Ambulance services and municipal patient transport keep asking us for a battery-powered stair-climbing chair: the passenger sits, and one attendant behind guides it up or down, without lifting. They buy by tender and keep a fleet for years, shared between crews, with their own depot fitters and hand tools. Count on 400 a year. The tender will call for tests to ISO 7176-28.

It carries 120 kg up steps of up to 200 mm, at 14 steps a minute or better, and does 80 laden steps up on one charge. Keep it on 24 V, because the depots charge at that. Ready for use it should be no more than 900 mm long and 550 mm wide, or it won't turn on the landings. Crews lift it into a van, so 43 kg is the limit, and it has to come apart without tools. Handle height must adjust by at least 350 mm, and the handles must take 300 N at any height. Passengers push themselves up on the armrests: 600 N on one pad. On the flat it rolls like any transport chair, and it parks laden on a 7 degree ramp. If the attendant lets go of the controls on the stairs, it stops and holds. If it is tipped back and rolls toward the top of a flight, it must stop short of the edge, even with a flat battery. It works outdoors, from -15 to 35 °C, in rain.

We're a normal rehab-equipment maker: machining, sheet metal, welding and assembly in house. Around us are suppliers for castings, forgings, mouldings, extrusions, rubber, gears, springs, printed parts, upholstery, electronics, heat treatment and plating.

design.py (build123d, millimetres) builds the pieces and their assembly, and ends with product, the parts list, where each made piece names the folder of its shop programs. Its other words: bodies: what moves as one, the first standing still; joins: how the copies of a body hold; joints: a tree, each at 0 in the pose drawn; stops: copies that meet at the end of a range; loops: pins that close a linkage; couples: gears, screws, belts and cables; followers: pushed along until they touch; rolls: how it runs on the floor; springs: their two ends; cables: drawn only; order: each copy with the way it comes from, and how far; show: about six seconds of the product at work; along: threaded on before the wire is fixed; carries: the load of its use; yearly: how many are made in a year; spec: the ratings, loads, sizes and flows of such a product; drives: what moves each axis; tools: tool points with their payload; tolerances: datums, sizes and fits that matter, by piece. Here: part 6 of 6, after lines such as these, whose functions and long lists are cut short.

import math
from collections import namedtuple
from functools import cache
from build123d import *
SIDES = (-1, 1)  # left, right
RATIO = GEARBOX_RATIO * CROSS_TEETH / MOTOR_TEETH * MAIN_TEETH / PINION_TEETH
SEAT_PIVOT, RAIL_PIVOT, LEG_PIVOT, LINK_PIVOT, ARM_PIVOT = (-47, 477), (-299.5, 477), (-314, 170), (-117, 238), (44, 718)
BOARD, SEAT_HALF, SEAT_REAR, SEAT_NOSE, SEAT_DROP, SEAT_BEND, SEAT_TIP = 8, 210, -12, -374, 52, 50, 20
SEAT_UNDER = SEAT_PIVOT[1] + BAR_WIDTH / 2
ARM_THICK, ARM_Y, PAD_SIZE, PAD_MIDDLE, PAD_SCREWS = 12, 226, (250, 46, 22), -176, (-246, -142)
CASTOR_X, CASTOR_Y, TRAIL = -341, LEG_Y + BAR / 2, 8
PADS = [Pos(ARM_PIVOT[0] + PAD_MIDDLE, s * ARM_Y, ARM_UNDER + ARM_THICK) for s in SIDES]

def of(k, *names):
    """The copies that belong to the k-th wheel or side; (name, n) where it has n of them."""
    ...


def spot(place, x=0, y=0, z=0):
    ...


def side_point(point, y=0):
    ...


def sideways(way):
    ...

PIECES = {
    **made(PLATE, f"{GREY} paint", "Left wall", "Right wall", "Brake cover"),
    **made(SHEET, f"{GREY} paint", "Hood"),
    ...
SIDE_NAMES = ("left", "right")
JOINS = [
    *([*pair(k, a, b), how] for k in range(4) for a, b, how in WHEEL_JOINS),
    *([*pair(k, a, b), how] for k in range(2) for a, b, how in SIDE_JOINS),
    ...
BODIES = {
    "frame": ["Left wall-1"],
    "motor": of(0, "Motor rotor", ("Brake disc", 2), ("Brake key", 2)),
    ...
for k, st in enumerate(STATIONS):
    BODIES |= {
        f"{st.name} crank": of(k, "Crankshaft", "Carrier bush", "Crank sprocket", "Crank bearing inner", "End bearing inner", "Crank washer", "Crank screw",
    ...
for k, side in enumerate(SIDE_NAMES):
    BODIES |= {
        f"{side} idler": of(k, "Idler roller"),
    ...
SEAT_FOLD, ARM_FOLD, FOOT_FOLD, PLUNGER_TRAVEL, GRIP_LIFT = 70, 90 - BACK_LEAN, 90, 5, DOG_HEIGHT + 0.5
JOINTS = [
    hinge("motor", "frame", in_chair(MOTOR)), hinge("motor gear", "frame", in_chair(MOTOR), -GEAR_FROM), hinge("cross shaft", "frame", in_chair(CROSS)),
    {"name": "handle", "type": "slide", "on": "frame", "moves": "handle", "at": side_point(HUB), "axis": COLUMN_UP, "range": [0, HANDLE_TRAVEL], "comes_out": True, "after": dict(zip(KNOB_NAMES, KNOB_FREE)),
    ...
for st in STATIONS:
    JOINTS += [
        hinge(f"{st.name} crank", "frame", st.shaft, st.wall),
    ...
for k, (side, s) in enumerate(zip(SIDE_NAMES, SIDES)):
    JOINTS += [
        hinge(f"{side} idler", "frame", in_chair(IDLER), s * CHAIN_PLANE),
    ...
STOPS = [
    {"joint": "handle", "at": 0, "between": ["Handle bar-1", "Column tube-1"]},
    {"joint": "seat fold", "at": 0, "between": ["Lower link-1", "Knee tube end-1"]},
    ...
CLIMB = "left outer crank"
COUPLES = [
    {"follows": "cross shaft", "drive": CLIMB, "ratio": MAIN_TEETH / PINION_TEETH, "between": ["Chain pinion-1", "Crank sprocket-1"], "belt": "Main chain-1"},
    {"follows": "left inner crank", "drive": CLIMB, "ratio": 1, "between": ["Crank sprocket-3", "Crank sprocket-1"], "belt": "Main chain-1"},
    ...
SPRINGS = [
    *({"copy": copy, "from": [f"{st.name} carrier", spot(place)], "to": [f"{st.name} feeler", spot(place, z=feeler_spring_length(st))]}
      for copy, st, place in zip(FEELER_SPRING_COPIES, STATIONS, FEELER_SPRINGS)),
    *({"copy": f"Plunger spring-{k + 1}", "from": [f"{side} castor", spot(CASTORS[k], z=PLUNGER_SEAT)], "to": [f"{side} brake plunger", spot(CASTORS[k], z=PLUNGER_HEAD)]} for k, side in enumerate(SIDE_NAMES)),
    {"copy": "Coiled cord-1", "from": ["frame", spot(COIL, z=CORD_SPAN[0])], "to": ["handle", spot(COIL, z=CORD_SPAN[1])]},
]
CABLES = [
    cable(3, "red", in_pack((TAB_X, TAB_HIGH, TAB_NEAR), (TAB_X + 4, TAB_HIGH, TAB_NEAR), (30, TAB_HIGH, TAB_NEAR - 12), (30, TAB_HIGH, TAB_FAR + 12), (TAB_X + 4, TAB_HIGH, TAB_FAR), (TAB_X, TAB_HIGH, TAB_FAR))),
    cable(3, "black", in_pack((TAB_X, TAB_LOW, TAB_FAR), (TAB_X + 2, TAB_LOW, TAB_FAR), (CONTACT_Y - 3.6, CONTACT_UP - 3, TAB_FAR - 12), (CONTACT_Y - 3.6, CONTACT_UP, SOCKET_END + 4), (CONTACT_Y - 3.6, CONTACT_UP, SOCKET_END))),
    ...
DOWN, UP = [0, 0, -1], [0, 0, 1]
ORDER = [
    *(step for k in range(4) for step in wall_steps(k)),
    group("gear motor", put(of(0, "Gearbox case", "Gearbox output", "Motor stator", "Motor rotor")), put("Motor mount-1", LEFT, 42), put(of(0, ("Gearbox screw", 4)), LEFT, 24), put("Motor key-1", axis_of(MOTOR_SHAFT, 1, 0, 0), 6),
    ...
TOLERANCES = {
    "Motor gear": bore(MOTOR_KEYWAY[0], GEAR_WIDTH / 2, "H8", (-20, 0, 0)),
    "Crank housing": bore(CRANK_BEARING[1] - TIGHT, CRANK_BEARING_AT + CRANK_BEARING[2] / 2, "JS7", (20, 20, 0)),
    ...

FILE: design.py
product = {
    "name": "Powered stair climbing chair",
    "yearly": 400,
    "pieces": PIECES,
    "bodies": BODIES,
    "joins": JOINS,
    "joints": JOINTS,
    "stops": STOPS,
    "loops": [{"between": [f"{side} leg", "links"], "at": side_point(LEG_PIVOT, s * CASTOR_Y), "axis": sideways(1)} for side, s in zip(SIDE_NAMES, SIDES)],
    "couples": COUPLES,
    "followers": [follower for k, side in enumerate(SIDE_NAMES) for follower in (
        {"joint": f"{side} brake rocker", "between": [f"Brake rocker-{k + 1}", f"Brake lever-{2 * k + 1}"], "toward": -1},
        {"joint": f"{side} brake plunger", "between": of(k, "Plunger head", "Brake rocker"), "toward": -1})],
    "rolls": {"along": [1, 0, 0], "wheels": [[f"{side} {wheel}", f"{tyre}-{k + n}"] for k, side in enumerate(SIDE_NAMES)
                                             for wheel, tyre, n in (("support wheel", "Small wheel tyre", 1), ("castor wheel", "Small wheel tyre", 3), ("outer roller", "Roller tyre", 1))]},
    "springs": SPRINGS,
    "cables": CABLES,
    "drives": [{"joint": CLIMB, "by": ["Motor stator-1", "Motor rotor-1"], "rated": 119, "peak": 200, "speed": round(3000 * 6 / RATIO), "brake": True}],
    "tools": [{"on": "Seat board-1", "at": [-200, 0, SEAT_UNDER + BOARD], "payload_kg": 120}],
    "carries": [{"on": ["Seat board-1"], "newtons": 1200}],
    "order": ORDER,
    "tolerances": TOLERANCES,
    "show": [{"move": {"roll": 200}, "seconds": 1}, {"move": {CLIMB: -360}, "seconds": 3.6, "steady": True}, {"move": {"footplate": FOOT_FOLD, "left armrest": ARM_FOLD, "right armrest": ARM_FOLD}, "seconds": 1.4}],
    "spec": {"grams": 43000, "size": [770, 500, 1220], "volts": 24, "watts": 275, "celsius": [-15, 35],
             "loads": [{"joint": CLIMB, "newton_metres": 112}, {"on": "Arm pad-1", "newtons": 600, "way": DOWN, "at": spot(PADS[0], z=PAD_SIZE[2])}]},
}
